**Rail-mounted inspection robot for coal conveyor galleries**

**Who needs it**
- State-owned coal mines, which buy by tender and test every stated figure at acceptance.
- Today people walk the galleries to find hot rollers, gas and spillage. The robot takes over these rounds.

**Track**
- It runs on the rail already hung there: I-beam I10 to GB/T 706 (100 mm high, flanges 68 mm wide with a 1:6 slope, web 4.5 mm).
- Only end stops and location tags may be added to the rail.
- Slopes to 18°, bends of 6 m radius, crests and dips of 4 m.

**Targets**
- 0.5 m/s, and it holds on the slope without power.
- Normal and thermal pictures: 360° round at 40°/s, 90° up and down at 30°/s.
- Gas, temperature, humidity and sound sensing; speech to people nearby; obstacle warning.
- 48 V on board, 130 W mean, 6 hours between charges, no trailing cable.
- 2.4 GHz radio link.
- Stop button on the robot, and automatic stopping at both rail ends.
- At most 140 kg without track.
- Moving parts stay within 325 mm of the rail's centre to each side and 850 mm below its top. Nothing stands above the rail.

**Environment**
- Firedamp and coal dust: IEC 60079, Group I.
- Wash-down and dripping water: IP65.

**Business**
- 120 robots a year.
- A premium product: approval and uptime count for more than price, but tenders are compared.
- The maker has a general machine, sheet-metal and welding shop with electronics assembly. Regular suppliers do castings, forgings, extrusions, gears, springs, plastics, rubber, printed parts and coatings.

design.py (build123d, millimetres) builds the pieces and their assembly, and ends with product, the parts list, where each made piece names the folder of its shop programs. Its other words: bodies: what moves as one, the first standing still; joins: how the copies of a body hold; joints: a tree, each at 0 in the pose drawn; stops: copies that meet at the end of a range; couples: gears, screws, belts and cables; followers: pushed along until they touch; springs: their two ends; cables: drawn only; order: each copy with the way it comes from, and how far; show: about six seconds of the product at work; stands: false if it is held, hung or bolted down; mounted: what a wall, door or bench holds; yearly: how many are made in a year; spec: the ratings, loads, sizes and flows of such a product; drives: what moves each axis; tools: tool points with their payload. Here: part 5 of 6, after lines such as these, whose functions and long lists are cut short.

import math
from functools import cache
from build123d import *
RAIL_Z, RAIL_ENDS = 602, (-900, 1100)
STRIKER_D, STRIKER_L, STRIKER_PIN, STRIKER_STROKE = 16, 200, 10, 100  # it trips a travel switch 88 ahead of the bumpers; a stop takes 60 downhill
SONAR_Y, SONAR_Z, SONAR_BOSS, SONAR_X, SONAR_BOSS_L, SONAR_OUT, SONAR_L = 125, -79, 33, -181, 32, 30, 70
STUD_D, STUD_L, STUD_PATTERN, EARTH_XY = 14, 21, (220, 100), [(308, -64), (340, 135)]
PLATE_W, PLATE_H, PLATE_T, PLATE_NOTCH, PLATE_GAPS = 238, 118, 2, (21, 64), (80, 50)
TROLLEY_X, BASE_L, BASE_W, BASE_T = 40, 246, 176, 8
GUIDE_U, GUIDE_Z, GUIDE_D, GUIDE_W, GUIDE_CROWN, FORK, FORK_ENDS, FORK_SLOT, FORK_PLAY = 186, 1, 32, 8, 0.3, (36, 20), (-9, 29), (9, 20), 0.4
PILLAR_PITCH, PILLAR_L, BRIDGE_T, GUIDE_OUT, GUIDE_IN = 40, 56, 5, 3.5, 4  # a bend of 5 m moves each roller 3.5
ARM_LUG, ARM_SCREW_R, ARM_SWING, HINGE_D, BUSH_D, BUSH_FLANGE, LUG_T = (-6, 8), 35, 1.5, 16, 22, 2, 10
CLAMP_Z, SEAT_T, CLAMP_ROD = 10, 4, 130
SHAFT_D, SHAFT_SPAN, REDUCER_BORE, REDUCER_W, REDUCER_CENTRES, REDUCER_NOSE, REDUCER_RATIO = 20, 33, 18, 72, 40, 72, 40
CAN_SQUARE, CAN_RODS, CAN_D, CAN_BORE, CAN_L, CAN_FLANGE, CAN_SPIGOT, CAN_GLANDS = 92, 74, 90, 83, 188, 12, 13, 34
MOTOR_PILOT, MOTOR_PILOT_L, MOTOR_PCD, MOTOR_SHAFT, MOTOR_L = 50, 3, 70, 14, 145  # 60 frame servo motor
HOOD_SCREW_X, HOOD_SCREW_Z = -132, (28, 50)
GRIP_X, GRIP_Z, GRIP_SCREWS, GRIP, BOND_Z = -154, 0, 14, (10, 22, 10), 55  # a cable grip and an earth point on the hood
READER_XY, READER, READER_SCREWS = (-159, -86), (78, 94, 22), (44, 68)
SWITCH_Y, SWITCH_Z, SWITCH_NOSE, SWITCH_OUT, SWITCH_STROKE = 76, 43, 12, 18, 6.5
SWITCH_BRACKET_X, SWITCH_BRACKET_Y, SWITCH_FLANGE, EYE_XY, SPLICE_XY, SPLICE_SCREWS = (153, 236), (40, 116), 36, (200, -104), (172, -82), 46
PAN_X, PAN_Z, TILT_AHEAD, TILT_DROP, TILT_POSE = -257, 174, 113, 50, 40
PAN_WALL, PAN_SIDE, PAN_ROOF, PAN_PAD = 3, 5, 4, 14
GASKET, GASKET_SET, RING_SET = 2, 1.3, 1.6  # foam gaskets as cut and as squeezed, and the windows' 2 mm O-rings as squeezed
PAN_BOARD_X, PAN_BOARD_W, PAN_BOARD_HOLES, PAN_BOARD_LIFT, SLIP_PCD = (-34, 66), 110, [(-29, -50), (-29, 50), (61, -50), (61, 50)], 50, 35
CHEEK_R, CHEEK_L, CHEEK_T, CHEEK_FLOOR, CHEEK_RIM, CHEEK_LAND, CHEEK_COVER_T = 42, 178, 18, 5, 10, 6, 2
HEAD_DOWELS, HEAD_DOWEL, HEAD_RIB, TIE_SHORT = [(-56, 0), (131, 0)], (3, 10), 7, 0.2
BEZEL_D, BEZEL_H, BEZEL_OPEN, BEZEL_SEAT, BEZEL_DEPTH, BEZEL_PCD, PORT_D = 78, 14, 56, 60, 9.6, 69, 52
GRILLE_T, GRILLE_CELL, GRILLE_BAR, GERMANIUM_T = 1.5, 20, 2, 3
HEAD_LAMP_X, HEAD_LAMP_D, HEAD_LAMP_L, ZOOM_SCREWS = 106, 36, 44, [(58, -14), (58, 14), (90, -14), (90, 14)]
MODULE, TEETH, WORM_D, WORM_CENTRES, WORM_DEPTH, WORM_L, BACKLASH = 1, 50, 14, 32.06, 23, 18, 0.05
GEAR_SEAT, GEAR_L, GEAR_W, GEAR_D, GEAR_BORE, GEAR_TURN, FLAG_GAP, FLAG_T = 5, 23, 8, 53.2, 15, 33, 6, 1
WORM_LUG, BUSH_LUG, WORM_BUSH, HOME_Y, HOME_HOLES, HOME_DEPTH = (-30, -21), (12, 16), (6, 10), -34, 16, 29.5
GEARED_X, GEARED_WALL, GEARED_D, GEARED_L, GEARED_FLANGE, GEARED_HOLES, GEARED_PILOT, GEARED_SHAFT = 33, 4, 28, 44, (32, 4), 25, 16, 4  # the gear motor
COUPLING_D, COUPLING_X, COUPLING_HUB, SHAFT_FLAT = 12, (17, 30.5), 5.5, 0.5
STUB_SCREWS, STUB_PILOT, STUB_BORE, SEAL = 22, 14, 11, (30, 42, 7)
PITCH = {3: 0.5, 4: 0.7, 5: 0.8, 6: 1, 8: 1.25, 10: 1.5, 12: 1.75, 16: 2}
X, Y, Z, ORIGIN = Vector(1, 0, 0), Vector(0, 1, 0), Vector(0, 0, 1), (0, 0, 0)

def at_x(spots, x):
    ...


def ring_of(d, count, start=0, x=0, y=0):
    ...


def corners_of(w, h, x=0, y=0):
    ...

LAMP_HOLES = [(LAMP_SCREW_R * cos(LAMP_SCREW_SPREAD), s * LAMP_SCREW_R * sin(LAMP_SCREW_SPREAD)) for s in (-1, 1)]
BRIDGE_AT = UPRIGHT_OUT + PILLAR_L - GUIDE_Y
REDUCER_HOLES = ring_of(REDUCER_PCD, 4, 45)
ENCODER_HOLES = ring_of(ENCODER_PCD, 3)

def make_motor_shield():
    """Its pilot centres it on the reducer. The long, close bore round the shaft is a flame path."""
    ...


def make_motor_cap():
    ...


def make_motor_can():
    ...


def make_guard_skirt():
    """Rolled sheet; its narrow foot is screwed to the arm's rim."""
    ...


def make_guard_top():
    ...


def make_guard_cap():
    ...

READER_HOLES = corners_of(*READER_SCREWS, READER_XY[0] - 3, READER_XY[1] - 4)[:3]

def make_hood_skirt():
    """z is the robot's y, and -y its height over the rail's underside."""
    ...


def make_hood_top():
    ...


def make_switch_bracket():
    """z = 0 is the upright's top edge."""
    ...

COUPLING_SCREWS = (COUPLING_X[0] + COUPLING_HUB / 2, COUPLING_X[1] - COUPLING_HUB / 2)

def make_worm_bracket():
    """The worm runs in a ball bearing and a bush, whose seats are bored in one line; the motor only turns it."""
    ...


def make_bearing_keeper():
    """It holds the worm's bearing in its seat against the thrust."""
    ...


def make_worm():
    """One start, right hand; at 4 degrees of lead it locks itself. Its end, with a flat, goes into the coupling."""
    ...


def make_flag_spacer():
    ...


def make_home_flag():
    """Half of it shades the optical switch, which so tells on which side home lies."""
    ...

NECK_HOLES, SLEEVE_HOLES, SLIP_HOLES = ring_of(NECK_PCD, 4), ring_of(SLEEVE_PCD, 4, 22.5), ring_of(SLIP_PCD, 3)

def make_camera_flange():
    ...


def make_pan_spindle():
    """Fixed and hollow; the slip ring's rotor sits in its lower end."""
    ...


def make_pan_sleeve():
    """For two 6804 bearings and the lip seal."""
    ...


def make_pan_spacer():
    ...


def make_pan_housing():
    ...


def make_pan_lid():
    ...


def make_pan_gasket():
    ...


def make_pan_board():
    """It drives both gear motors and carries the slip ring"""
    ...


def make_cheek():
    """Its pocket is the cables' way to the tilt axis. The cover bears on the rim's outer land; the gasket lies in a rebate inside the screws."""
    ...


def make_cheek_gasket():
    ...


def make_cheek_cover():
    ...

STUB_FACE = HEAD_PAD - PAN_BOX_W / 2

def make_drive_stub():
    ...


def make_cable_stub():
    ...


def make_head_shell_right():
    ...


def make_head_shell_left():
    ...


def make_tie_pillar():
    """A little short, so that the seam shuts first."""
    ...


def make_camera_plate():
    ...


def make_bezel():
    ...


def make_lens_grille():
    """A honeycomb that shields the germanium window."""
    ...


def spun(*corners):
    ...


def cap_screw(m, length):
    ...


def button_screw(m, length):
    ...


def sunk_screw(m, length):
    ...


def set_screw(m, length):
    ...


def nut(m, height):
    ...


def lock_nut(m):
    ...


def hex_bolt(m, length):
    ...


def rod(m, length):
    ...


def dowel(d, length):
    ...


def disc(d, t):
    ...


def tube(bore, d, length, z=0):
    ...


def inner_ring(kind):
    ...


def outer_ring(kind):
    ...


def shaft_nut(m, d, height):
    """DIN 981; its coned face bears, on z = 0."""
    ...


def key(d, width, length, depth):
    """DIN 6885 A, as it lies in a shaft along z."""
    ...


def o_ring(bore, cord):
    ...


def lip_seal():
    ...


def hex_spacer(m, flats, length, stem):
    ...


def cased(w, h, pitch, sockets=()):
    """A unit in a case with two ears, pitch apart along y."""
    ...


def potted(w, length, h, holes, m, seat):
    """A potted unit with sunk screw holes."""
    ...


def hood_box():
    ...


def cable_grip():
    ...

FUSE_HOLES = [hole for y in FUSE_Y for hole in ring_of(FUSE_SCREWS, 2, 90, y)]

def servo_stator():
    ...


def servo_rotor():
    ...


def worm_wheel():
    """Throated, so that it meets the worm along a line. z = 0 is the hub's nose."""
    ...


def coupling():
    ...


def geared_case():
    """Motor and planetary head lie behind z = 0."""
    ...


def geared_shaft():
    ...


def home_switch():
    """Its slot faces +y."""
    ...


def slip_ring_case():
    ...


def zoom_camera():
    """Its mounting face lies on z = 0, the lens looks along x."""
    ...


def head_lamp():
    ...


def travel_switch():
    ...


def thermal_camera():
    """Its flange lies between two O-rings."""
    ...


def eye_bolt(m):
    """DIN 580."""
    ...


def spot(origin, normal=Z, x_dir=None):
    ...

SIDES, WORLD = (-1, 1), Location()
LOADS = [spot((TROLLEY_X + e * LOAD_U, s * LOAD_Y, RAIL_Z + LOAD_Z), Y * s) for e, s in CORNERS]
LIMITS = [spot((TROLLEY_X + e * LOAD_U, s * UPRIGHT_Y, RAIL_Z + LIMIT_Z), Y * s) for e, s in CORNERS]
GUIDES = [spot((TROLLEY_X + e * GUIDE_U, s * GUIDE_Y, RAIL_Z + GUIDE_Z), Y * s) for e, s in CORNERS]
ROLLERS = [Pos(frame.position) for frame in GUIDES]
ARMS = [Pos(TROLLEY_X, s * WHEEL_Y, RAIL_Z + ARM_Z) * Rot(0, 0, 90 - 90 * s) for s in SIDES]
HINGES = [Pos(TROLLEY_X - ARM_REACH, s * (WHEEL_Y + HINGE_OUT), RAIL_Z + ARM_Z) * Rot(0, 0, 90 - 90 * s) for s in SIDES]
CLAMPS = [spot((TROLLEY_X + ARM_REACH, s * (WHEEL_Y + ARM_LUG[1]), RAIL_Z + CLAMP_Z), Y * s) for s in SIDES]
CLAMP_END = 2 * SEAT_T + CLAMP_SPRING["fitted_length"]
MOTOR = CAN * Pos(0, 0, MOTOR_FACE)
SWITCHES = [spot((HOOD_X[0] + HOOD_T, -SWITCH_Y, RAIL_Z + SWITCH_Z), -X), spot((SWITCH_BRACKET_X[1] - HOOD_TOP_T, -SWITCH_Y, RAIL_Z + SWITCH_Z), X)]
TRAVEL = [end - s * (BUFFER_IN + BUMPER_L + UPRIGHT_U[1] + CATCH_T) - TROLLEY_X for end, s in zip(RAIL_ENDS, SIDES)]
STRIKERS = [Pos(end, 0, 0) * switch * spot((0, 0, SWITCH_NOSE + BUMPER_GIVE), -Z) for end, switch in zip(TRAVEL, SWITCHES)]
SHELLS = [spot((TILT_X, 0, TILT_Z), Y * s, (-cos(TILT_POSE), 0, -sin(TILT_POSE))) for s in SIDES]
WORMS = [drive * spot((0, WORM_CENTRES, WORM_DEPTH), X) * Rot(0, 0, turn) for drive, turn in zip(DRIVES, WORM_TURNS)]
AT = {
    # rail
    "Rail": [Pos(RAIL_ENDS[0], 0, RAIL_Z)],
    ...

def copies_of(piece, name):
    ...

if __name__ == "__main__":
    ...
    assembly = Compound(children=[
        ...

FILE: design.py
        *copies_of(make_motor_shield(), "Motor shield"),  # Motor shield
        *copies_of(make_motor_can(), "Motor can"),  # Motor can
        *copies_of(make_motor_cap(), "Motor cap"),  # Motor cap
        *copies_of(rod(6, 230), "Can rod"),  # Can rod
        *copies_of(lock_nut(6), "Can nut"),  # Can nut
        *copies_of(servo_stator(), "Motor stator"),  # Motor stator
        *copies_of(servo_rotor(), "Motor rotor"),  # Motor rotor
        *copies_of(tube(10.4, 52, 30), "Motor brake"),  # Motor brake
        *copies_of(tube(10.4, 52, 20), "Motor encoder"),  # Motor encoder
        *copies_of(key(MOTOR_SHAFT, 5, 18, 3), "Motor key"),  # Motor key
        *copies_of(cap_screw(5, 16), "Motor screw"),  # Motor screw
        *copies_of(make_guard_skirt(), "Guard skirt"),  # Guard skirt
        *copies_of(make_guard_top(), "Guard top"),  # Guard top
        *copies_of(make_guard_cap(), "Guard cap"),  # Guard cap
        *copies_of(cap_screw(4, 12), "Cap screw"),  # Cap screw
        *copies_of(button_screw(6, 10), "Guard screw"),  # Guard screw
        *copies_of(make_hood_skirt(), "Hood skirt"),  # Hood skirt
        *copies_of(make_hood_top(), "Hood top"),  # Hood top
        *copies_of(sunk_screw(5, 12), "Hood screw"),  # Hood screw
        *copies_of(hood_box(), "Hood box"),  # Hood box
        *copies_of(button_screw(4, 8), "Hood box screw"),  # Hood box screw
        *copies_of(cable_grip(), "Cable grip"),  # Cable grip
        *copies_of(nut(4, 3.2), "Bond nut"),  # Bond nut
        *copies_of(potted(*READER, [(x - READER_XY[0], y - READER_XY[1]) for x, y in READER_HOLES], 4, 16), "Tag reader"),  # Tag reader
        *copies_of(cap_screw(4, 20), "Reader screw"),  # Reader screw
        *copies_of(travel_switch(), "Travel switch"),  # Travel switch
        *copies_of(spun((0, -20), (11, -20), (11, -16), (7.9, -16), (7.9, SWITCH_OUT, 1.5), (0, SWITCH_OUT)), "Travel plunger"),  # Travel plunger
        *copies_of(make_switch_bracket(), "Switch bracket"),  # Switch bracket
        *copies_of(cap_screw(5, 12), "Bracket screw"),  # Bracket screw
        *copies_of(cased(30, 18, SPLICE_SCREWS), "Splice box"),  # Splice box
        *copies_of(eye_bolt(6), "Line eye"),  # Line eye
        *copies_of(lock_nut(6), "Line eye nut"),  # Line eye nut
        *copies_of(eye_bolt(10), "Towing eye"),  # Towing eye
        *copies_of(nut(10, 8.4), "Eye nut"),  # Eye nut
        *copies_of(hex_bolt(10, 60), "Parking screw"),  # Parking screw
        *copies_of(nut(10, 5), "Parking nut"),  # Parking nut
        *copies_of(make_camera_flange(), "Camera flange"),  # Camera flange
        *copies_of(cap_screw(8, 12), "Camera screw"),  # Camera screw
        *copies_of(sunk_screw(6, 20), "Neck screw"),  # Neck screw
        *copies_of(make_pan_spindle(), "Pan spindle"),  # Pan spindle
        *copies_of(make_pan_sleeve(), "Pan sleeve"),  # Pan sleeve
        *copies_of(cap_screw(5, 12), "Sleeve screw"),  # Sleeve screw
        *copies_of(make_pan_spacer(), "Pan spacer"),  # Pan spacer
        *copies_of(lip_seal(), "Lip seal"),  # Lip seal
        *copies_of(inner_ring("6804"), "Axis inner ring"),  # Axis inner ring
        *copies_of(outer_ring("6804"), "Axis outer ring"),  # Axis outer ring
        *copies_of(make_pan_housing(), "Pan housing"),  # Pan housing
        *copies_of(make_pan_gasket(), "Pan gasket"),  # Pan gasket
        *copies_of(make_pan_lid(), "Pan lid"),  # Pan lid
        *copies_of(button_screw(4, 12), "Pan lid screw"),  # Pan lid screw
        *copies_of(hex_spacer(3, 5.5, PAN_BOARD_LIFT, 6), "Board spacer"),  # Board spacer
        *copies_of(make_pan_board(), "Pan board"),  # Pan board
        *copies_of(slip_ring_case(), "Slip ring"),  # Slip ring
        *copies_of(spun((0, -14.5), (7.95, -14.5, 0.4), (7.95, 19.5), (0, 19.5)), "Slip ring rotor"),  # Slip ring rotor
        *copies_of(cap_screw(3, 5), "Slip ring screw"),  # Slip ring screw
        *copies_of(make_worm_bracket(), "Worm bracket"),  # Worm bracket
        *copies_of(cap_screw(4, 8), "Pad screw"),  # Pad screw
        *copies_of(make_worm(), "Worm"),  # Worm
        *copies_of(inner_ring("608"), "Worm inner ring"),  # Worm inner ring
        *copies_of(outer_ring("608"), "Worm outer ring"),  # Worm outer ring
        *copies_of(tube(WORM_BUSH[0], WORM_BUSH[1] + 0.03, BUSH_LUG[1] - BUSH_LUG[0]), "Worm bush"),  # Worm bush
        *copies_of(make_bearing_keeper(), "Bearing keeper"),  # Bearing keeper
        *copies_of(button_screw(3, 8), "Keeper screw"),  # Keeper screw
        *copies_of(nut(6, 5.2), "Worm nut"),  # Worm nut
        *copies_of(coupling(), "Coupling"),  # Coupling
        *copies_of(set_screw(3, 4), "Worm screw"),  # Worm screw
        *copies_of(geared_case(), "Gear motor"),  # Gear motor
        *copies_of(geared_shaft(), "Gear motor shaft"),  # Gear motor shaft
        *copies_of(cap_screw(3, 8), "Gear motor screw"),  # Gear motor screw
        *copies_of(worm_wheel(), "Worm wheel"),  # Worm wheel
        *copies_of(key(GEAR_BORE, 5, 16, 3), "Gear key"),  # Gear key
        *copies_of(make_flag_spacer(), "Flag spacer"),  # Flag spacer
        *copies_of(make_home_flag(), "Home flag"),  # Home flag
        *copies_of(shaft_nut(15, 25, 5), "Gear nut"),  # Gear nut
        *copies_of(home_switch(), "Home switch"),  # Home switch
        *copies_of(cap_screw(3, 8), "Home screw"),  # Home screw
        *copies_of(make_cheek(), "Cheek"),  # Cheek
        *copies_of(cap_screw(5, 10), "Cheek screw"),  # Cheek screw
        *copies_of(dowel(4, 10), "Cheek dowel"),  # Cheek dowel
        *copies_of(make_cheek_gasket(), "Cheek gasket"),  # Cheek gasket
        *copies_of(make_cheek_cover(), "Cheek cover"),  # Cheek cover
        *copies_of(button_screw(3, 8), "Cheek cover screw"),  # Cheek cover screw
        *copies_of(cap_screw(4, 10), "Stub screw"),  # Stub screw
        *copies_of(make_cable_stub(), "Cable stub"),  # Cable stub
        *copies_of(tube(9.6, STUB_BORE - 0.1, GEAR_SEAT + 5 - STUB_FACE, STUB_FACE - 4), "Stub liner"),  # Stub liner
        *copies_of(spun((12.4, -PAN_SIDE), (STUB_PILOT, -PAN_SIDE), (STUB_PILOT, CHEEK_FLOOR), (17, CHEEK_FLOOR), (17, CHEEK_FLOOR + 1), (12.4, CHEEK_FLOOR + 1)), "Wall grommet"),  # Wall grommet
        *copies_of(make_drive_stub(), "Drive stub"),  # Drive stub
        *copies_of(make_head_shell_left(), "Head shell left"),  # Head shell left
        *copies_of(make_head_shell_right(), "Head shell right"),  # Head shell right
        *copies_of(dowel(*HEAD_DOWEL), "Head dowel"),  # Head dowel
        *copies_of(make_tie_pillar(), "Tie pillar"),  # Tie pillar
        *copies_of(cap_screw(4, 12), "Tie screw"),  # Tie screw
        *copies_of(cap_screw(4, 20), "Ear screw"),  # Ear screw
        *copies_of(make_camera_plate(), "Camera plate"),  # Camera plate
        *copies_of(zoom_camera(), "Zoom camera"),  # Zoom camera
        *copies_of(cap_screw(3, 6), "Zoom screw"),  # Zoom screw
        *copies_of(head_lamp(), "Head lamp"),  # Head lamp
        *copies_of(disc(HEAD_LAMP_D - 7, 4), "Head lamp lens"),  # Head lamp lens
        *copies_of(o_ring(12, 2), "Lamp ring"),  # Lamp ring
        *copies_of(make_bezel(), "Bezel"),  # Bezel
        *copies_of(o_ring(55, 2), "Bezel ring"),  # Bezel ring
        *copies_of(sunk_screw(3, 20), "Bezel screw"),  # Bezel screw
        *copies_of(disc(BEZEL_SEAT - 0.4, BEZEL_DEPTH - RING_SET), "Head window"),  # Head window
        *copies_of(thermal_camera(), "Thermal camera"),  # Thermal camera
        *copies_of(disc(BEZEL_SEAT - 0.4, GERMANIUM_T), "Germanium window"),  # Germanium window
        *copies_of(make_lens_grille(), "Lens grille"),  # Lens grille
    ])


# ======== The product
STEEL, BOX_STEEL, TURNING, STAINLESS = "mild steel S235", "structural steel S355", "free-cutting steel 11SMnPb30", "stainless steel 304"
YELLOW, BLACK, PALE, WHITE, TREAD = "#f4cf00 paint", "#161618 paint", "#d2cec4 paint", "#ece6e4 paint", "#c8641e plastic"
# In firedamp no plastic face over 10,000 mm2 may hold a charge (IEC 60079-0, 7.4.2): the covers are antistatic throughout, as is their paint, and earthed.
ANTISTATIC = "PC ESD"  # a permanently dissipative blend of 100 megohms' surface resistance at most, also flame-retardant (UL 94 V-0), and free of carbon for the antennas' sake
PAINT_OHMS = (1e6, 1e8)  # least and most a square, of the paint on plastics
SHEET_ALLOY, ZINC, BLACKENED = "aluminium 5052-H32", "zinc steel", "blackened steel"
SERVO_NAME = "brushless servo motor 48 V 400 W 3000 rpm 1.27 N m, 60 frame, long shaft, with encoder and 1.3 N m spring brake"
REDUCER_NAME = "worm gearbox size 40, 40:1, hollow shaft 18, with lip seals"
EX = "intrinsically safe Ex ib I, Ci 1 uF"  # certified for firedamp, with the capacitance that it shows its supply
ODOMETER_NAME = f"hollow-shaft encoder 58, 1024 lines, 12 V, with sprung stator, {EX}, IP65"
GEARED_NAME = "slotless brushless gear motor 28, 12 V 1.4 A, 23:1, 0.27 N m at 340 rpm, 0.1 mH, with Hall sensors, intrinsically safe"
STRIKER_NAME = "long spring plunger M16, stroke 100, 25 to 60 N"
SLIP_NAME = "capsule slip ring 22, 12 ways, 2 A, with Ethernet pairs"


def made(folder, material, finish, **more):
    return {"folder": folder, "material": material, "finish": finish, **more}


def bought(name, finish, material, grams, **more):
    return {"bought": name, "finish": finish, "material": material, "grams": grams, **more}


def thread(male, d, pitch, start, end):
    return {"male": male, "d": d, "pitch": pitch, "from": list(start), "to": list(end)}


def tapped(spots, start, end, m):
    return [thread(False, m, PITCH[m], (x, y, start), (x, y, end)) for x, y in spots]


def spacer(length, grams):
    return bought(f"hexagon spacer M6 x {length}, male and female", "aluminium", "aluminium", grams, threads=[thread(True, 6, 1, (0, 0, 0), (0, 0, -10)), thread(False, 6, 1, (0, 0, length), (0, 0, length - 14))])


PIECES = {
    "Rail": bought("hot-rolled I-beam I10 GB/T 706, 2 m", "#3d5558 paint", "steel", 22500),
    "Buffer plate": made("buffer_plate", STEEL, BLACK),
    "Buffer bolt": {"bought": "ISO4017 M8x30"},
    "Buffer nut": {"bought": "ISO4035 M8"},
    "Bumper": bought("rubber buffer 30 x 40 with stud M8 x 20", "black rubber", "rubber", 48, threads=[thread(True, 8, 1.25, (0, 0, 0), (0, 0, -20))]),

    "Striker": bought(STRIKER_NAME, BLACKENED, "steel", 180, threads=[thread(True, 16, 2, (0, 0, 0), (0, 0, -STRIKER_L))]),
    "Striker pin": bought(STRIKER_NAME, "steel", "steel", 75),
    "Striker nut": {"bought": "ISO4035 M16"},
    "Box floor": made("box_floor", BOX_STEEL, PALE),
    "Box side": made("box_side", BOX_STEEL, PALE),
    "Isolator side": made("isolator_side", BOX_STEEL, PALE),
    "Partition": made("partition", BOX_STEEL, PALE),
    "Partition rib": made("partition_rib", BOX_STEEL, PALE),
    "Front rib": made("front_rib", BOX_STEEL, PALE),
    "Rear rib": made("rear_rib", BOX_STEEL, PALE),
    "Deck": made("deck", BOX_STEEL, PALE),
    "Battery ledge": made("battery_ledge", STEEL, PALE),
    "End frame": made("end_frame", BOX_STEEL, PALE),
    "Box roof": made("box_roof", BOX_STEEL, PALE),
    "Terminal wall front": made("terminal_wall_front", BOX_STEEL, BLACK),
    "Terminal wall rear": made("terminal_wall_rear", BOX_STEEL, BLACK),
    "Hatch frame": made("hatch_frame", BOX_STEEL, BLACK),
    "Trolley pad": made("trolley_pad", STEEL, PALE),
    "Twin pad": made("twin_pad", STEEL, PALE),
    "Duct pad": made("duct_pad", STEEL, PALE),
    "Bushing ring": made("bushing_ring", STEEL, PALE),
    "Diode lug": made("diode_lug", STEEL, PALE),
    "Stud": made("stud", STEEL, PALE, threads=tapped([(0, 0)], STUD_L, STUD_L - 12, 6)),
    "Cover bracket": made("cover_bracket", STEEL, PALE),
    "Bracket nut": {"bought": "CLINCH M5"},
    "Charger plate": made("charger_plate", STEEL, PALE),
    "End lid": made("end_lid", BOX_STEEL, PALE),
    "End cord": bought("O-ring 245 x 3 NBR", "black rubber", "rubber NBR", 7),
    "Hatch lid": made("hatch_lid", BOX_STEEL, BLACK),
    "Hatch cord": bought("O-ring 172 x 3 NBR", "black rubber", "rubber NBR", 5),
    "Lid screw": {"bought": "ISO4762 M8x16"},
    "Line bushing": bought("flameproof line bushing M20 x 1.5, with potted cores to 4 mm2", "brass", "brass", 50, threads=[thread(True, 20, 1.5, (0, 0, 0), (0, 0, -16))]),
    "Antenna coupler": bought("flameproof antenna coupler M20 x 1.5, 2.4 GHz, with an intrinsically safe output", "nickel", "brass", 65, threads=[thread(True, 20, 1.5, (0, 0, 0), (0, 0, -16))]),
    "Gland": bought("flameproof cable gland M20 x 1.5, for cable of 6 to 12 mm", "nickel", "brass", 65, threads=[thread(True, 20, 1.5, (0, 0, 0), (0, 0, -15))]),
    "Terminal strip": bought("terminal strip, 12 poles of 6.2 mm, 4 mm2, 32 A", "grey plastic", "PA6", 75),
    "Signal strip": bought("terminal strip for safe circuits, 20 poles of 3.5 mm, 1.5 mm2", "#2f6fc4 plastic", "PA6", 60),
    "Roof junction": bought("junction box for safe circuits, 6 sockets, IP67", "black plastic", "PC", 110),
    "Terminal screw": {"bought": "ISO4762 M6x14"},
    "Earth washer": {"bought": "ISO7089 M6"},
    "Earth screw": {"bought": "ISO4762 M6x10"},
    "Battery pad": made("battery_pad", "rubber EPDM", "black rubber"),
    "Battery runner": made("battery_runner", "phenolic laminate", "#6b4a2a plastic"),
    "Battery": bought("LiFePO4 battery 48 V 20 Ah with protection board, thermistor and strap", "#2456a8 plastic", "ABS", 9000, threads=tapped(FUSE_HOLES, 0, -8, 4)),
    "Battery rod": {"bought": "ROD M6x210"},
    "Battery bar": made("battery_bar", STEEL, ZINC),
    "Battery nut": {"bought": "ISO7040 M6"},
    "Fuse": bought("fuse 30 A 58 V in holder", "black plastic", "PA6", 45),
    "Charge fuse": bought("fuse 6.3 A 58 V in holder", "black plastic", "PA6", 40),
    "Charge diodes": bought("Schottky module SOT-227, two diodes 100 V 60 A, linked in series, on an insulated base", "black plastic", "copper", 30),
    "Diode screw": {"bought": "ISO4762 M4x10"},
    "Key switch": bought("flameproof key isolator 60 V 40 A, M20 x 1.5", "nickel", "brass", 210, threads=[thread(True, 20, 1.5, (0, 0, 0), (0, 0, 16))]),
    "Power plate": made("power_plate", SHEET_ALLOY, "aluminium"),
    "Plate spacer": spacer(PLATE_GAPS[0], 18),
    "Control plate": made("control_plate", SHEET_ALLOY, "aluminium"),
    "Short spacer": spacer(PLATE_GAPS[1], 11),
    "Safe plate": made("safe_plate", SHEET_ALLOY, "aluminium"),
    "Plate screw": {"bought": "ISO4762 M6x10"},
    "Servo drive": bought("servo drive 48 V 15 A, 30 A peak, with CAN, brake output and two-channel safe torque off (STO)", "black paint", "aluminium", 380),
    "Contactor": bought("sealed DC contactor 50 A, coil 12 V", "dark grey plastic", "PA6", 190),
    "Converter": bought("DC converter 48 V to 12 V 8 A, with a 4 A input fuse", "aluminium", "aluminium", 220),
    "Radio switch": bought("Wi-Fi client with Ethernet switch 12 V 5 W", "dark grey paint", "aluminium", 180),
    "Ethernet isolator": bought("intrinsically safe Ethernet isolator 100 Mbit/s", "#2f6fc4 plastic", "PA6", 90),
    "Bus isolator": bought("intrinsically safe RS-485 isolator 12 V", "#2f6fc4 plastic", "PA6", 90),
    "Switch isolator": bought("intrinsically safe isolator for two contacts and two pulse lines, 12 V", "#2f6fc4 plastic", "PA6", 90),
    "Barrier": bought("intrinsically safe supply module 12 V 2 A, [Ex ib] I, Co 38 uF, potted", "#2f6fc4 plastic", "PA6", 200),
    "Unit screw": {"bought": "ISO4762 M4x8"},
    "Plate nut": {"bought": "CLINCH M4"},
    "Board standoff": {"bought": "STANDOFF M3x8"},
    "Control board": made("control_board", "FR4", "green plastic"),
    "Board screw": {"bought": "ISO4762 M3x6"},
    "Charger": bought("wireless charging receiver 54 V 4 A, potted", "black plastic", "PA6", 420),
    "Charger screw": {"bought": "ISO4762 M4x8"},
    "Upper cover left": made("upper_cover_left", ANTISTATIC, YELLOW),
    "Lower cover left": made("lower_cover_left", ANTISTATIC, YELLOW),
    "Upper cover right": made("upper_cover_right", ANTISTATIC, YELLOW),
    "Lower cover right": made("lower_cover_right", ANTISTATIC, YELLOW),
    "Cover screw": {"bought": "ISO7380 M5x8"},
    "Nose shelf": made("nose_shelf", STEEL, BLACK),
    "Shelf gusset": made("shelf_gusset", STEEL, BLACK),
    "Stud screw": {"bought": "ISO4762 M6x14"},
    "Collar": made("collar", ANTISTATIC, YELLOW),
    "Collar back": made("collar_back", ANTISTATIC, YELLOW),
    "Collar grommet": bought("snap bushing 12 x 9.5, polyamide", "black plastic", "PA6", 0.4),
    "Collar screw": {"bought": "ISO4762 M4x8"},
    "Earth tab": bought("angled flat plug tab 4.8 x 0.5 with an eye of 4.3, tinned brass", "nickel", "brass", 0.5),
    "Nose": made("nose", ANTISTATIC, YELLOW),
    "Nose screw": {"bought": "ISO7380 M3x8"},
    "Insert": {"bought": "INSERT M3x4"},
    "Nose window": bought("toughened glass disc 72 x 8, smoked", "#101014 plastic", "glass", 80),
    "Window ring": {"bought": "ORING 67x2.5"},
    "Nose camera": bought(f"fixed network camera 12 V 3 W with audio in and out, {EX}, IP67", "black plastic", "aluminium", 220),
    "Nose camera screw": {"bought": "ISO4762 M3x8"},
    "Lamp fairing": made("lamp_fairing", "PA12", YELLOW),
    "Lamp": bought(f"LED lamp 12 V 3 W, {EX}, IP65", "#1a1a26 paint", "steel", 260, threads=tapped(LAMP_HOLES, 0, 9, 4)),
    "Lamp lens": bought(f"LED lamp 12 V 3 W, {EX}, IP65", "#f2f7ff plastic", "glass", 14),
    "Lamp screw": {"bought": "ISO4762 M4x10"},
    "Sonar": bought(f"ultrasonic obstacle sensor M18, 12 V, {EX}, potted", "dark grey paint", "brass", 60, threads=[thread(True, 18, 1, (0, 0, 17), (0, 0, SONAR_OUT - SONAR_L))]),
    "Sensor nut": bought("sensor nut M18 x 1", BLACKENED, "steel", 8, threads=[thread(False, 18, 1, (0, 0, 0), (0, 0, 4))]),
    "Microphone": bought(f"sound pickup 12 V, {EX}, IP65", "black plastic", "steel", 90, threads=[thread(True, 12, 1.5, (0, 0, 0), (0, 0, -11))]),
    "Probe": bought(f"temperature and humidity probe 12 V, {EX}, IP65", "chrome", "stainless steel", 45, threads=[thread(True, 12, 1.5, (0, 0, 0), (0, 0, -18))]),
    "Fine nut": {"bought": "ISO4035 M12x1.5"},
    "Gas sensor": bought(f"mine gas sensor for CH4 (infrared), CO, CO2 and O2, 12 V, {EX}, IP65", "stainless steel", "stainless steel", 380, threads=[thread(True, 30, 1.5, (0, 0, 0), (0, 0, -24))]),
    "Gas guard": made("gas_guard", STAINLESS, "chrome"),
    "Gas filter": bought("sintered stainless filter disc 46 x 3", "stainless steel", "stainless steel", 25),
    "Speaker": bought(f"loudspeaker with amplifier 12 V 3 W, line input, {EX}, potted", "black plastic", "ABS", 120),
    "Junction box": bought(f"I/O station 12 V, RS-485, with Ethernet switch, two switched outputs and 12 sockets, {EX}, IP67", "#2f6fc4 plastic", "PC", 220),
    "Panel back": made("panel_back", STEEL, PALE),
    "Antenna": bought("patch antenna 2.4 GHz, 14 dBi, potted", "dark grey plastic", "FR4", 60),
    "Panel grommet": bought("snap bushing 8 x 5, polyamide", "black plastic", "PA6", 0.3),
    "Panel cover": made("panel_cover", ANTISTATIC, WHITE),
    "Panel nut": {"bought": "CLINCH M3"},
    "Panel screw": {"bought": "ISO10642 M3x6"},
    "Pedestal screw": {"bought": "ISO4762 M4x8"},
    "Tail pod": made("tail_pod", ANTISTATIC, YELLOW),
    "Pod gasket": made("pod_gasket", "foam", "black rubber"),
    "Pod washer": bought("large washer ISO 7093, 6.4 x 18 x 1.6", ZINC, "steel", 2.8),
    "Pod gland": {"bought": "GLAND M12"},
    "Gland nut": bought("gland lock nut M12 x 1.5", "black plastic", "PA6", 1, threads=[thread(False, 12, 1.5, (0, 0, 0), (0, 0, 4))]),
    "Stop button": bought("emergency stop button 22 mm with contact block, normally closed, 3 A, IP65 with its seal", "#c0281e plastic", "PA6", 55, threads=[thread(True, 22, 1.5, (0, 0, 0), (0, 0, -18))]),
    "Alarm": bought(f"flashing buzzer 22 mm, 12 V 1 W, switched by RS-485, {EX}, IP65 with its seal", "#e07a10 plastic", "PC", 45, threads=[thread(True, 22, 1.5, (0, 0, 0), (0, 0, -26))]),
    "Button nut": bought("panel nut M22 x 1.5", "black plastic", "PA6", 3, threads=[thread(False, 22, 1.5, (0, 0, 0), (0, 0, 5))]),
    "Trolley base": made("trolley_base", STEEL, BLACK),
    "Base washer": {"bought": "ISO7089 M12"},
    "Base bolt": {"bought": "ISO4762 M12x25"},
    "Upright": made("upright", STEEL, BLACK),
    "Cross web": made("cross_web", STEEL, BLACK),
    "Hinge lug": made("hinge_lug", STEEL, BLACK),
    "Fall catch": made("fall_catch", STEEL, BLACK),
    "Catch screw": {"bought": "ISO4762 M6x16"},
    "Load hub": made("load_hub", "steel C45", ZINC),
    "Load tyre": made("load_tyre", "TPU", TREAD),  # a conductive wheel grade, 10 megohms at most from hub to tread
    "Load axle": made("load_axle", "alloy steel 42CrMo4", ZINC),
    "Load inner ring": {"bought": "BEARING 6001"},
    "Load outer ring": {"bought": "BEARING 6001"},
    "Axle spacer": made("axle_spacer", TURNING, ZINC),
    "Axle nut": {"bought": "ISO4035 M10x1"},
    "Limit stud": bought("cam follower KR32", "steel", "steel", 42, threads=[thread(True, 12, 1.5, (0, 0, 12), (0, 0, 25))]),
    "Limit roller": bought("cam follower KR32", "steel", "steel", 62),
    "Limit washer": {"bought": "ISO7089 M12"},
    "Guide fork": made("guide_fork", "steel C45", BLACKENED, threads=[thread(False, 6, 1, (0, 0, FORK_ENDS[1]), (0, 0, FORK_SLOT[1]))]),
    "Guide rod": made("guide_rod", TURNING, ZINC, threads=[thread(True, 6, 1, (0, 0, FORK_ENDS[1] - 2), (0, 0, FORK_ENDS[1] - 8.5))]),
    "Guide pin": {"bought": "ISO2338 8x20"},
    "Guide core": bought("ball bearing roller with crowned polyurethane tyre 8 x 32 x 8", "steel", "steel", 6),
    "Guide roller": bought("ball bearing roller with crowned polyurethane tyre 8 x 32 x 8", TREAD, "TPU", 16),
    "Guide spring": made("guide_spring", "spring steel", BLACKENED),
    "Guide pillar": made("guide_pillar", TURNING, BLACKENED),
    "Guide bridge": made("guide_bridge", STEEL, BLACK),
    "Bridge screw": {"bought": "ISO4762 M6x70"},
    "Guide nut": {"bought": "ISO7040 M8"},
    "Idler arm": made("idler_arm", STEEL, BLACK),
    "Drive arm": made("drive_arm", STEEL, BLACK),
    "Hinge bush": made("hinge_bush", "phosphor bronze", "bronze"),
    "Hinge pin": made("hinge_pin", "alloy steel 42CrMo4", ZINC),
    "Hinge clip": {"bought": "DIN6799 12"},
    "Clamp rod": {"bought": "ROD M10x130"},
    "Spring seat": made("spring_seat", TURNING, BLACKENED),
    "Clamp spring": made("clamp_spring", "spring steel", "#8a4a2c paint"),
    "Clamp nut": {"bought": "ISO4032 M10"},
    "Clamp lock nut": {"bought": "ISO4035 M10"},
    "Bearing housing": made("bearing_housing", "steel C45", BLACKENED),
    "Housing screw": {"bought": "ISO4762 M8x40"},
    "Shaft inner ring": {"bought": "BEARING 6204"},
    "Shaft outer ring": {"bought": "BEARING 6204"},
    "Bearing sleeve": made("bearing_sleeve", TURNING, BLACKENED),
    "Shaft nut": bought("lock nut KM4, M20 x 1", "steel", "steel", 19, threads=[thread(False, 20, 1, (0, 0, 0), (0, 0, 6))]),
    "Idler shaft": made("idler_shaft", "alloy steel 42CrMo4", BLACKENED),
    "Drive shaft": made("drive_shaft", "alloy steel 42CrMo4", BLACKENED),
    "Wheel key": bought("parallel key DIN 6885 A 6 x 6 x 22", "steel", "steel", 6),
    "Wheel hub": made("wheel_hub", "steel C45", ZINC),
    "Wheel tyre": made("wheel_tyre", "TPU", TREAD),  # the load tyres' conductive grade
    "Wheel washer": made("wheel_washer", STEEL, ZINC),
    "Wheel screw": {"bought": "ISO4762 M8x16"},
    "Encoder plate": made("encoder_plate", STEEL, BLACKENED),
    "Encoder screw": {"bought": "ISO10642 M3x12"},
    "Encoder plate screw": {"bought": "ISO4762 M6x14"},
    "Odometer": bought(ODOMETER_NAME, "#b9d2c8 paint", "stainless steel", 300, threads=tapped(ENCODER_HOLES, 0, 7, 3)),
    "Odometer rotor": bought(ODOMETER_NAME, "stainless steel", "stainless steel", 70, threads=[thread(False, 4, 0.7, (12, 0, 46), (6, 0, 46))]),
    "Odometer screw": {"bought": "ISO4026 M4x6"},
    "Reducer": bought(REDUCER_NAME, BLACK, "cast iron", 2300, threads=tapped(REDUCER_HOLES, 0, -14, 6) + [thread(False, 6, 1, p, (REDUCER_NOSE - 10, *p[1:])) for p in at_x(corners_of(CAN_RODS, CAN_RODS, REDUCER_CENTRES, -REDUCER_W / 2), REDUCER_NOSE)]),
    "Reducer wheel": bought(REDUCER_NAME, "bronze", "bronze", 550),
    "Reducer worm": bought(REDUCER_NAME, "steel", "steel", 330),
    "Reducer key": bought("parallel key DIN 6885 A 6 x 6 x 40", "steel", "steel", 11),
    "Reducer screw": {"bought": "ISO4762 M6x20"},
    "Motor shield": made("motor_shield", STEEL, BLACK),
    "Motor can": made("motor_can", STEEL, BLACK),
    "Motor cap": made("motor_cap", STEEL, BLACK),
    "Can rod": {"bought": "ROD M6x230"},
    "Can nut": {"bought": "ISO7040 M6"},
    "Motor stator": bought(SERVO_NAME, "black paint", "steel", 1050),
    "Motor rotor": bought(SERVO_NAME, "steel", "steel", 400),
    "Motor brake": bought(SERVO_NAME, BLACKENED, "steel", 330),
    "Motor encoder": bought(SERVO_NAME, "green plastic", "PC", 40),
    "Motor key": bought("parallel key DIN 6885 A 5 x 5 x 18", "steel", "steel", 3),
    "Motor screw": {"bought": "ISO4762 M5x16"},
    "Guard skirt": made("guard_skirt", STEEL, BLACK),
    "Guard top": made("guard_top", STEEL, BLACK),
    "Guard cap": made("guard_cap", "acetal (POM)", "black plastic"),
    "Cap screw": {"bought": "ISO4762 M4x12"},
    "Guard screw": {"bought": "ISO7380 M6x10"},
    "Hood skirt": made("hood_skirt", STEEL, BLACK),
    "Hood top": made("hood_top", STEEL, BLACK),
    "Hood screw": {"bought": "ISO10642 M5x12"},
    "Hood box": bought("junction box for safe circuits, 2 sockets, rear fixing, IP65", "black plastic", "PC", 45, threads=tapped(ring_of(HOOD_SCREW_Z[1] - HOOD_SCREW_Z[0], 2, 90), 0, 8, 4)),
    "Hood box screw": {"bought": "ISO7380 M4x8"},
    "Cable grip": bought("clip-in cable grip for 4 mm, with two M4 inserts", "black plastic", "PA6", 4, threads=tapped(ring_of(GRIP_SCREWS, 2, 90), 0, 8, 4)),
    "Bond nut": {"bought": "ISO4032 M4"},
    "Tag reader": bought(f"RFID tag reader 12 V, {EX}, potted", "#0f9a78 plastic", "PBT", 240),
    "Reader screw": {"bought": "ISO4762 M4x20"},
    "Travel switch": bought("plunger limit switch M18, normally closed, 3 A, IP65", BLACK, "zinc", 140, threads=[thread(True, 18, 1, (0, 0, 0), (0, 0, SWITCH_NOSE))]),
    "Travel plunger": bought("plunger limit switch M18, normally closed, 3 A, IP65", "steel", "steel", 14),
    "Switch bracket": made("switch_bracket", STEEL, BLACK),
    "Bracket screw": {"bought": "ISO4762 M5x12"},
    "Splice box": bought("junction box for safe circuits, 2 sockets, IP65", "black plastic", "PC", 30),
    "Line eye": bought("eye bolt DIN 580 M6", ZINC, "steel", 28, threads=[thread(True, 6, 1, (0, 0, 0), (0, 0, -13))]),
    "Line eye nut": {"bought": "ISO7040 M6"},
    "Towing eye": bought("eye bolt DIN 580 M10", ZINC, "steel", 105, threads=[thread(True, 10, 1.5, (0, 0, 0), (0, 0, -17))]),
    "Eye nut": {"bought": "ISO4032 M10"},
    "Parking screw": {"bought": "ISO4017 M10x60"},
    "Parking nut": {"bought": "ISO4035 M10"},
    "Camera flange": made("camera_flange", STEEL, BLACK),
    "Camera screw": {"bought": "ISO4762 M8x12"},
    "Neck screw": {"bought": "ISO10642 M6x20"},
    "Pan spindle": made("pan_spindle", "steel C45", BLACKENED),
    "Pan sleeve": made("pan_sleeve", "steel C45", BLACK),
    "Sleeve screw": {"bought": "ISO4762 M5x12"},
    "Pan spacer": made("pan_spacer", TURNING, BLACKENED),
    "Lip seal": bought("radial shaft seal 30 x 42 x 7 NBR", "black rubber", "rubber NBR", 8),
    "Axis inner ring": {"bought": "BEARING 6804"},
    "Axis outer ring": {"bought": "BEARING 6804"},
    "Pan housing": made("pan_housing", "cast steel", BLACK),
    "Pan gasket": made("pan_gasket", "foam", "black rubber"),
    "Pan lid": made("pan_lid", STEEL, BLACK),
    "Pan lid screw": {"bought": "ISO7380 M4x12", "finish": BLACKENED},
    "Board spacer": bought("hexagon spacer M3 x 50, male and female", "brass", "brass", 11, threads=[thread(True, 3, 0.5, (0, 0, 0), (0, 0, -6)), thread(False, 3, 0.5, (0, 0, PAN_BOARD_LIFT), (0, 0, PAN_BOARD_LIFT - 8))]),
    "Pan board": made("pan_board", "FR4", "green plastic"),
    "Slip ring": bought(SLIP_NAME, "black plastic", "PC", 18, threads=tapped(SLIP_HOLES, 0, -3.5, 3)),
    "Slip ring rotor": bought(SLIP_NAME, "black plastic", "PC", 6),
    "Slip ring screw": {"bought": "ISO4762 M3x5"},
    "Worm bracket": made("worm_bracket", "aluminium 6061-T6", "aluminium"),
    "Pad screw": {"bought": "ISO4762 M4x8"},
    "Worm": made("worm", "alloy steel 42CrMo4", "steel"),
    "Worm inner ring": {"bought": "BEARING 608"},
    "Worm outer ring": {"bought": "BEARING 608"},
    "Worm bush": bought("sintered bronze bush 6 x 10 x 4, oiled", "bronze", "bronze", 1.5),
    "Bearing keeper": made("bearing_keeper", STAINLESS, "stainless steel"),
    "Keeper screw": {"bought": "ISO7380 M3x8"},
    "Worm nut": {"bought": "ISO4032 M6"},
    "Coupling": bought("Oldham coupling 12 x 13.5, bores 4, 0.7 N m", "aluminium", "aluminium", 4, threads=[thread(False, 3, 0.5, (COUPLING_D / 2, 0, z), (GEARED_SHAFT / 2, 0, z)) for z in COUPLING_SCREWS]),
    "Worm screw": {"bought": "ISO4026 M3x4"},
    "Gear motor": bought(GEARED_NAME, "black paint", "steel", 130),
    "Gear motor shaft": bought(GEARED_NAME, "steel", "steel", 30),
    "Gear motor screw": {"bought": "ISO4762 M3x8"},
    "Worm wheel": bought("throated bronze worm wheel, module 1, 50 teeth, for a worm of 14, bore 15 with keyway", "bronze", "phosphor bronze", 170),
    "Gear key": bought("parallel key DIN 6885 A 5 x 5 x 16", "steel", "steel", 3),
    "Flag spacer": made("flag_spacer", TURNING, BLACKENED),
    "Home flag": made("home_flag", STAINLESS, "stainless steel"),
    "Gear nut": bought("lock nut KM2, M15 x 1", "steel", "steel", 10, threads=[thread(False, 15, 1, (0, 0, 0), (0, 0, 5))]),
    "Home switch": bought("slotted optical switch 3.3 V", "black plastic", "PC", 4),
    "Home screw": {"bought": "ISO4762 M3x8"},
    "Cheek": made("cheek", STEEL, BLACK),
    "Cheek screw": {"bought": "ISO4762 M5x10"},
    "Cheek dowel": {"bought": "ISO2338 4x10"},
    "Cheek gasket": made("cheek_gasket", "foam", "black rubber"),
    "Cheek cover": made("cheek_cover", STEEL, BLACK),
    "Cheek cover screw": {"bought": "ISO7380 M3x8", "finish": BLACKENED},
    "Stub screw": {"bought": "ISO4762 M4x10"},
    "Cable stub": made("cable_stub", "steel C45", BLACKENED),
    "Stub liner": bought("polyamide tube 11 x 9.6", "black plastic", "PA6", 0.8),
    "Wall grommet": bought("snap bushing 14 x 12.4, polyamide", "black plastic", "PA6", 0.5),
    "Drive stub": made("drive_stub", "steel C45", BLACKENED),
    "Head shell left": made("head_shell_left", "cast steel", BLACK),
    "Head shell right": made("head_shell_right", "cast steel", BLACK),
    "Head dowel": {"bought": "ISO2338 3x10"},
    "Tie pillar": made("tie_pillar", TURNING, ZINC),
    "Tie screw": {"bought": "ISO4762 M4x12", "finish": BLACKENED},
    "Ear screw": {"bought": "ISO4762 M4x20", "finish": BLACKENED},
    "Camera plate": made("camera_plate", STEEL, ZINC),
    "Zoom camera": bought("mine zoom camera module 2688 x 1520, 4.8 to 120 mm, 12 V 5 W, with potted network board and lens drivers, intrinsically safe Ex ib I, Ci 2 uF, Li 20 uH", "black paint", "aluminium", 350, threads=tapped(ZOOM_SCREWS, 0, -6, 3)),
    "Zoom screw": {"bought": "ISO4762 M3x6"},
    "Head lamp": bought(f"LED lamp 12 V 2 W, {EX}, IP65", BLACK, "steel", 130, threads=[thread(True, 10, 1, (0, 0, 0), (0, 0, -15))]),
    "Head lamp lens": bought(f"LED lamp 12 V 2 W, {EX}, IP65", "#f2f7ff plastic", "glass", 6),
    "Lamp ring": {"bought": "ORING 12x2"},
    "Bezel": made("bezel", STAINLESS, "#3a3640 paint"),
    "Bezel ring": {"bought": "ORING 55x2"},
    "Bezel screw": {"bought": "ISO10642 M3x20", "finish": BLACKENED},
    "Head window": bought("toughened glass disc 59.6 x 8", "clear", "glass", 55),
    "Thermal camera": bought(f"mine thermal camera module 384 x 288, 12 V 2 W, with flange and potted boards, {EX}", "black paint", "aluminium", 130),
    "Germanium window": bought("germanium window 59.6 x 3, coated", "#17141c plastic", "glass", 45),
    "Lens grille": made("lens_grille", STAINLESS, "stainless steel"),
}


def c(name, *numbers):
    """The names of these copies of a piece, or of all."""
    return [f"{name}-{k}" for k in numbers or range(1, len(AT[name]) + 1)]


def every(*names):
    return [copy for name in names for copy in c(name)]


def nth(k, *names):
    """The k-th copy of each."""
    return [f"{name}-{k}" for name in names]


def place(copy):
    name, _, k = copy.rpartition("-")
    return AT[name][int(k) - 1]


def point(frame, *local):
    return [round(v, 3) for v in (frame * Pos(*local)).position]


def way(frame, local=Z):
    return [round(v, 5) for v in (frame * Pos(local)).position - frame.position]


CORNER_NAMES = ["front left", "front right", "rear left", "rear right"]
ARM_NAMES, AXIS_NAMES, END_NAMES = ["idler", "drive"], ["pan", "tilt"], ["front", "rear"]
WORM_MOUNT = ["Worm bracket", "Worm outer ring", "Worm bush", "Bearing keeper", "Gear motor", "Home switch"]
GEAR_STACK = ["Worm wheel", "Gear key", "Flag spacer", "Home flag", "Gear nut"]

BODIES = {"rail": every("Rail", "Buffer plate", "Buffer bolt", "Buffer nut", "Bumper", "Striker", "Striker nut")}
for k, corner in enumerate(CORNER_NAMES, 1):
    BODIES[f"{corner} wheel"] = nth(k, "Load hub", "Load tyre") + c("Load outer ring", 2 * k - 1, 2 * k)
    BODIES[f"{corner} limit roller"] = c("Limit roller", k)
    BODIES[f"{corner} fork"] = nth(k, "Guide fork", "Guide rod", "Guide pin", "Guide core", "Guide nut")
    BODIES[f"{corner} guide roller"] = c("Guide roller", k)
for k, arm in enumerate(ARM_NAMES, 1):
    BODIES[f"{arm} arm"] = (nth(k, "Bearing housing", "Guard skirt", "Guard top", "Guard cap") + c("Hinge bush", 2 * k - 1, 2 * k) + c("Shaft outer ring", 2 * k - 1, 2 * k) + c("Spring seat", 2 * k - 1)
                            + c("Housing screw", *range(3 * k - 2, 3 * k + 1)) + c("Cap screw", *range(4 * k - 3, 4 * k + 1)) + c("Guard screw", *range(4 * k - 3, 4 * k + 1)))
    BODIES[f"{arm} wheel"] = nth(k, "Bearing sleeve", "Shaft nut", "Wheel key", "Wheel hub", "Wheel tyre", "Wheel washer", "Wheel screw") + c("Shaft inner ring", 2 * k - 1, 2 * k)
BODIES["idler arm"] += every("Idler arm", "Encoder plate", "Encoder screw", "Encoder plate screw", "Odometer")
BODIES["idler wheel"] += every("Idler shaft", "Odometer rotor", "Odometer screw")
BODIES["drive arm"] += every("Drive arm", "Reducer", "Reducer screw", "Motor shield", "Motor can", "Motor cap", "Can rod", "Can nut", "Motor stator", "Motor brake", "Motor encoder", "Motor screw") + c("Gland", 6, 7)
BODIES["drive wheel"] += every("Drive shaft", "Reducer wheel", "Reducer key")
BODIES["motor rotor"] = every("Motor rotor", "Motor key", "Reducer worm")
BODIES["pan housing"] = (every("Pan sleeve", "Sleeve screw", "Pan housing", "Pan gasket", "Pan lid", "Pan lid screw", "Board spacer", "Pan board", "Slip ring", "Slip ring screw", "Cheek", "Cheek screw", "Cheek dowel",
                               "Cheek gasket", "Cheek cover", "Cheek cover screw", "Stub screw", "Cable stub", "Stub liner", "Wall grommet", "Drive stub") + nth(1, "Lip seal", *WORM_MOUNT) + nth(2, *GEAR_STACK) + c("Axis outer ring", 1, 2)
                         + c("Axis inner ring", 3, 4) + c("Board screw", 5, 6, 7, 8) + c("Pad screw", 1, 2, 3) + c("Gear motor screw", 1, 2, 3, 4) + c("Home screw", 1, 2) + c("Keeper screw", 1, 2))
BODIES["head"] = (every("Head shell left", "Head shell right", "Head dowel", "Tie pillar", "Tie screw", "Ear screw", "Camera plate", "Zoom camera", "Zoom screw", "Head lamp", "Head lamp lens", "Lamp ring", "Bezel", "Bezel ring", "Bezel screw",
                        "Head window", "Thermal camera", "Germanium window", "Lens grille") + nth(2, *WORM_MOUNT) + c("Lip seal", 2, 3) + c("Axis outer ring", 3, 4) + c("Axle nut", 5)
                  + c("Pad screw", *range(4, 10)) + c("Gear motor screw", 5, 6, 7, 8) + c("Home screw", 3, 4) + c("Keeper screw", 3, 4))
for k, axis in enumerate(AXIS_NAMES, 1):
    BODIES[f"{axis} worm"] = nth(k, "Worm", "Worm inner ring", "Worm nut", "Coupling", "Gear motor shaft") + c("Worm screw", 2 * k - 1, 2 * k)
for k, end in enumerate(END_NAMES, 1):
    BODIES[f"{end} plunger"], BODIES[f"{end} striker"] = c("Travel plunger", k), c("Striker pin", k)
BODIES["carriage"] = [copy for copy in every(*AT) if not any(copy in body for body in BODIES.values())]


def slide(name, on_body, frame, limits):
    return {"name": name, "type": "slide", "on": on_body, "moves": name, "at": point(frame, 0, 0, 0), "axis": way(frame), "range": limits}


def hinge(name, on_body, moves, frame, **more):
    return {"name": name, "type": "hinge", "on": on_body, "moves": moves, "at": point(frame, 0, 0, 0), "axis": way(frame), **more}


JOINTS = [
    {"name": "travel", "type": "slide", "on": "rail", "moves": "carriage", "at": [TROLLEY_X, 0, RAIL_Z], "axis": [1, 0, 0], "range": TRAVEL},
    hinge("pan", "carriage", "pan housing", Pos(PAN_X, 0, PAN_Z), range=[-180, 180]),
    # The tilt's range is the camera's own. Under the body the head rises only 44 degrees over level ahead and aside, and 8 astern:
    # the controller sets the upper limit by the pan's angle, which one range can't say
    hinge("tilt", "pan housing", "head", SHELLS[1], range=[TILT_POSE - 90, TILT_POSE + 90]),
    hinge("pan worm", "pan housing", "pan worm", WORMS[0]),
    hinge("tilt worm", "head", "tilt worm", WORMS[1]),
    # The arms give way by 2.6 mm at the tyre, to a joint in the rail or a lump on its web
    *[hinge(f"{arm} arm", "carriage", f"{arm} arm", Pos(HINGES[k].position) * spot(ORIGIN, Z * SIDES[k]), range=[0, ARM_SWING]) for k, arm in enumerate(ARM_NAMES)],
    *[hinge(f"{arm} wheel", f"{arm} arm", f"{arm} wheel", ARMS[k]) for k, arm in enumerate(ARM_NAMES)],
    hinge("motor rotor", "drive arm", "motor rotor", MOTOR),
    *[slide(f"{end} striker", "rail", frame, [-STRIKER_STROKE, 0]) for end, frame in zip(END_NAMES, STRIKERS)],
    *[slide(f"{end} plunger", "carriage", frame, [-SWITCH_STROKE, 0]) for end, frame in zip(END_NAMES, SWITCHES)],
]
for k, corner in enumerate(CORNER_NAMES):
    JOINTS += [
        hinge(f"{corner} wheel", "carriage", f"{corner} wheel", LOADS[k]),
        hinge(f"{corner} limit roller", "carriage", f"{corner} limit roller", LIMITS[k]),
        slide(f"{corner} fork", "carriage", GUIDES[k], [0, GUIDE_OUT]),
        hinge(f"{corner} guide roller", f"{corner} fork", f"{corner} guide roller", ROLLERS[k]),
    ]

COUPLES = [
    *[{"follows": f"{arm} wheel", "drive": "travel", "between": [f"Wheel tyre-{k}", "Rail-1"], "friction": True} for k, arm in enumerate(ARM_NAMES, 1)],
    {"follows": "motor rotor", "drive": "drive wheel", "ratio": REDUCER_RATIO, "between": ["Reducer worm-1", "Reducer wheel-1"], "unit": True},
    *[{"follows": f"{corner} wheel", "drive": "travel", "between": [f"Load tyre-{k}", "Rail-1"], "friction": True} for k, corner in enumerate(CORNER_NAMES, 1)],
    *[{"follows": f"{corner} guide roller", "drive": "travel", "between": [f"Guide roller-{k}", "Rail-1"], "friction": True} for k, corner in enumerate(CORNER_NAMES, 1)],
    *[{"follows": f"{axis} worm", "drive": axis, "ratio": TEETH, "between": nth(k, "Worm", "Worm wheel")} for k, axis in enumerate(AXIS_NAMES, 1)],
]
# A striker's pin presses the plunger flush, lands on the switch's nose and gives way
FOLLOWERS = [
    *[{"joint": f"{end} striker", "between": nth(k, "Striker pin", "Travel switch"), "toward": 1} for k, end in enumerate(END_NAMES, 1)],
    *[{"joint": f"{end} plunger", "between": nth(k, "Travel plunger", "Striker pin"), "toward": 1} for k, end in enumerate(END_NAMES, 1)],
]
STOPS = [
    {"joint": "travel", "at": TRAVEL[0], "between": ["Fall catch-1", "Bumper-2"]},
    {"joint": "travel", "at": TRAVEL[1], "between": ["Fall catch-3", "Bumper-3"]},
    *[{"joint": f"{corner} fork", "at": GUIDE_OUT, "between": nth(k, "Guide rod", "Guide bridge")} for k, corner in enumerate(CORNER_NAMES, 1)],
    *[{"joint": f"{corner} fork", "at": 0, "between": [f"Guide roller-{k}", "Rail-1"]} for k, corner in enumerate(CORNER_NAMES, 1)],
    *[{"joint": f"{arm} arm", "at": 0, "between": [f"Wheel tyre-{k}", "Rail-1"]} for k, arm in enumerate(ARM_NAMES, 1)],
]
SPRINGS = [
    *[{"copy": f"Guide spring-{k + 1}", "from": [f"{corner} fork", point(GUIDES[k], 0, 0, FORK_ENDS[1])], "to": ["carriage", point(GUIDES[k], 0, 0, BRIDGE_AT)]} for k, corner in enumerate(CORNER_NAMES)],
    *[{"copy": f"Clamp spring-{k + 1}", "from": [f"{arm} arm", point(CLAMPS[k], 0, 0, SEAT_T)], "to": ["carriage", point(CLAMPS[k], 0, 0, CLAMP_END - SEAT_T)]} for k, arm in enumerate(ARM_NAMES)],
]


def joined(how, firsts, seconds):
    """Pairs in turn; a shorter list serves so many of the longer one each."""
    count = max(len(firsts), len(seconds))
    return [[firsts[k * len(firsts) // count], seconds[k * len(seconds) // count], how] for k in range(count)]


# Welds are MAG fillets and corner seams; those of the box are continuous. The terminal walls are welded to the roof from inside.
# Studs are set by drawn arc, after the seams beside them
BOX_SIDES, TERMINAL_WALLS = every("Box side", "Isolator side"), every("Terminal wall front", "Terminal wall rear")
JOINS = [
    *[pair for copy in every("Box floor", "Partition", "Partition rib", "Front rib", "Rear rib", "Deck", "Battery ledge", "End frame", "Box roof") for pair in joined("weld", [copy], BOX_SIDES)],
    *joined("weld", every("Box floor", "Partition rib", "Deck", "Box roof"), c("Partition")),
    *joined("weld", every("Box floor", "Box roof"), c("Front rib")),
    *joined("weld", every("Deck", "Box roof"), c("Rear rib")),
    *[pair for name in ("Box floor", "Box roof") for pair in joined("weld", c("End frame"), c(name))],
    *joined("weld", TERMINAL_WALLS + every("Trolley pad", "Duct pad") + c("Twin pad", 2) + c("Bushing ring", 6) + c("Stud", *range(17, 25)), c("Box roof")),
    *joined("weld", TERMINAL_WALLS, c("Hatch frame")),
    *joined("weld", c("Terminal wall rear") + c("Bushing ring", 1), c("Terminal wall front")),
    *joined("weld", c("Bushing ring", 2, 3, 4, 5), c("Terminal wall rear")),
    *joined("weld", c("Twin pad", 1) + c("Stud", *range(9, 17)), c("Partition")),
    *joined("weld", c("Stud", *range(1, 9)), c("End lid")),
    *joined("weld", c("Cover bracket"), BOX_SIDES),
    *joined("weld", c("Charger plate") + c("Bushing ring", 7), c("Isolator side")),
    *joined("weld", c("Diode lug"), c("Box side")),
    *joined("weld", c("Shelf gusset"), c("Nose shelf")),
    *joined("weld", every("Upright", "Cross web"), c("Trolley base")),
    *joined("weld", c("Upright"), c("Cross web")),
    *joined("weld", c("Hinge lug"), c("Upright", 1, 2)),
    *joined("weld", every("Guard top", "Hood top"), every("Guard skirt", "Hood skirt")),
    *joined("overmould", every("Load tyre", "Wheel tyre"), every("Load hub", "Wheel hub")),
    *joined("press", c("Load outer ring"), c("Load hub")),
    *joined("press", c("Guide pin"), c("Guide fork")),
    *joined("press", c("Guide core"), c("Guide pin")),
    *joined("press", c("Hinge bush"), every("Idler arm", "Drive arm")),
    *joined("press", c("Shaft inner ring"), every("Idler shaft", "Drive shaft")),
    *joined("press", c("Shaft outer ring"), ["Idler arm-1", "Bearing housing-1", "Drive arm-1", "Bearing housing-2"]),
    *joined("snap", c("Hinge clip"), c("Hinge pin")),
    *joined("press", c("Axis outer ring"), ["Pan sleeve-1", "Pan sleeve-1", "Head shell left-1", "Head shell right-1"]),
    *joined("press", c("Axis inner ring"), ["Pan spindle-1", "Pan spindle-1", "Cable stub-1", "Drive stub-1"]),
    *joined("press", c("Lip seal"), every("Pan sleeve", "Head shell left", "Head shell right")),
    *[pair for name in ("Worm outer ring", "Worm bush") for pair in joined("press", c(name), c("Worm bracket"))],
    *joined("press", c("Head dowel"), c("Head shell right")),
    *joined("press", c("Cheek dowel"), c("Pan housing")),
    *joined("glue", c("Slip ring rotor"), c("Pan spindle")),  # with silicone, which seals the bore and can be pulled
    *joined("glue", c("Stub liner"), c("Cable stub")),
    # Threads at the covers, the nose and the tail pod have a nylon patch instead, which doesn't crack the plastic and leaves their flanks in contact
    *joined("glue", c("Clamp rod"), c("Upright", 3, 4)),
    *joined("glue", c("Guide rod"), c("Guide fork")),
    *joined("glue", c("Axle nut", 1, 2, 3, 4), c("Load axle")),
    *[pair for name in ("Shaft nut", "Wheel screw") for pair in joined("glue", c(name), every("Idler shaft", "Drive shaft"))],
    *joined("glue", c("Worm nut"), c("Worm")),
    *joined("glue", c("Worm screw"), c("Coupling")),
    *joined("glue", c("Gear nut"), every("Pan spindle", "Drive stub")),
    *joined("glue", every("Pan sleeve", "Cheek"), c("Pan housing")),
    *joined("glue", every("Cable stub", "Drive stub"), c("Cheek")),
    *joined("glue", c("Head shell left"), c("Head shell right")),
    # The gaskets are of closed-cell foam with an adhesive back
    *joined("glue", every("Pan gasket", "Cheek gasket", "Pod gasket"), every("Pan lid", "Cheek cover") + c("End lid", 2)),
    *joined("press", c("Board standoff") + c("Plate nut", 7, 8), c("Control plate")),
    *joined("press", c("Plate nut", *range(9, 21)), c("Safe plate")),
    *joined("press", c("Plate nut", *range(1, 7)), c("Power plate")),
    *joined("press", c("Plate nut", *range(21, 29)), c("Panel back")),
    *joined("press", c("Panel nut"), c("Panel back")),
    *joined("press", c("Bracket nut"), c("Cover bracket")),
    *joined("press", c("Insert", 1, 2, 3, 4), c("Collar")),
    *joined("press", c("Insert", 5, 6, 7), c("Nose")),
    *joined("press", every("Panel grommet", "Wall grommet", "Collar grommet"), c("Panel back") + c("Cheek", 1) + 2 * c("Collar back")),
    *joined("glue", c("Collar back"), c("Collar")),  # with two-part polyurethane, as are the fairings
    *joined("glue", c("Lamp fairing"), c("Nose")),
    *joined("glue", every("Lamp lens", "Head lamp lens"), every("Lamp", "Head lamp")),  # cemented by their maker
    *joined("glue", c("Battery pad"), every("Partition", "Battery bar")),
    *[pair for name in ("Partition rib", "Battery ledge") for pair in joined("glue", c("Battery runner"), c(name))],
    *joined("glue", c("Gas filter"), c("Gas guard")),
    *joined("glue", c("Lens grille"), c("Bezel", 2)),
    *joined("glue", c("Antenna"), c("Panel back")),
]


def put(copies, side, travel=40):
    return {"put": copies, "from": [round(v, 5) for v in side], "travel": travel}


def led(copies, *moves):
    """Put in by several straight moves, given from its place outward."""
    return {"put": copies, "path": [[round(v, 3) for v in move] for move in moves]}


def along(copies, sign=1, travel=40, local=Z):
    """Each copy goes in along its own axis; those that come from one side share a step."""
    sides = {}
    for copy in copies:
        sides.setdefault(tuple(way(place(copy), local * sign)), []).append(copy)
    return [put(some, side, travel) for side, some in sides.items()]


def group(name, first, *steps):
    """Built aside, on its first piece."""
    return {"group": name, "steps": [{"put": first}, *flat(steps)]}


def flat(steps):
    return [one for step in steps for one in (flat(step) if isinstance(step, list) else [step])]


def span(name, first, last):
    return c(name, *range(first, last + 1))


def bearing(name, k):
    return nth(k, f"{name} inner ring", f"{name} outer ring")
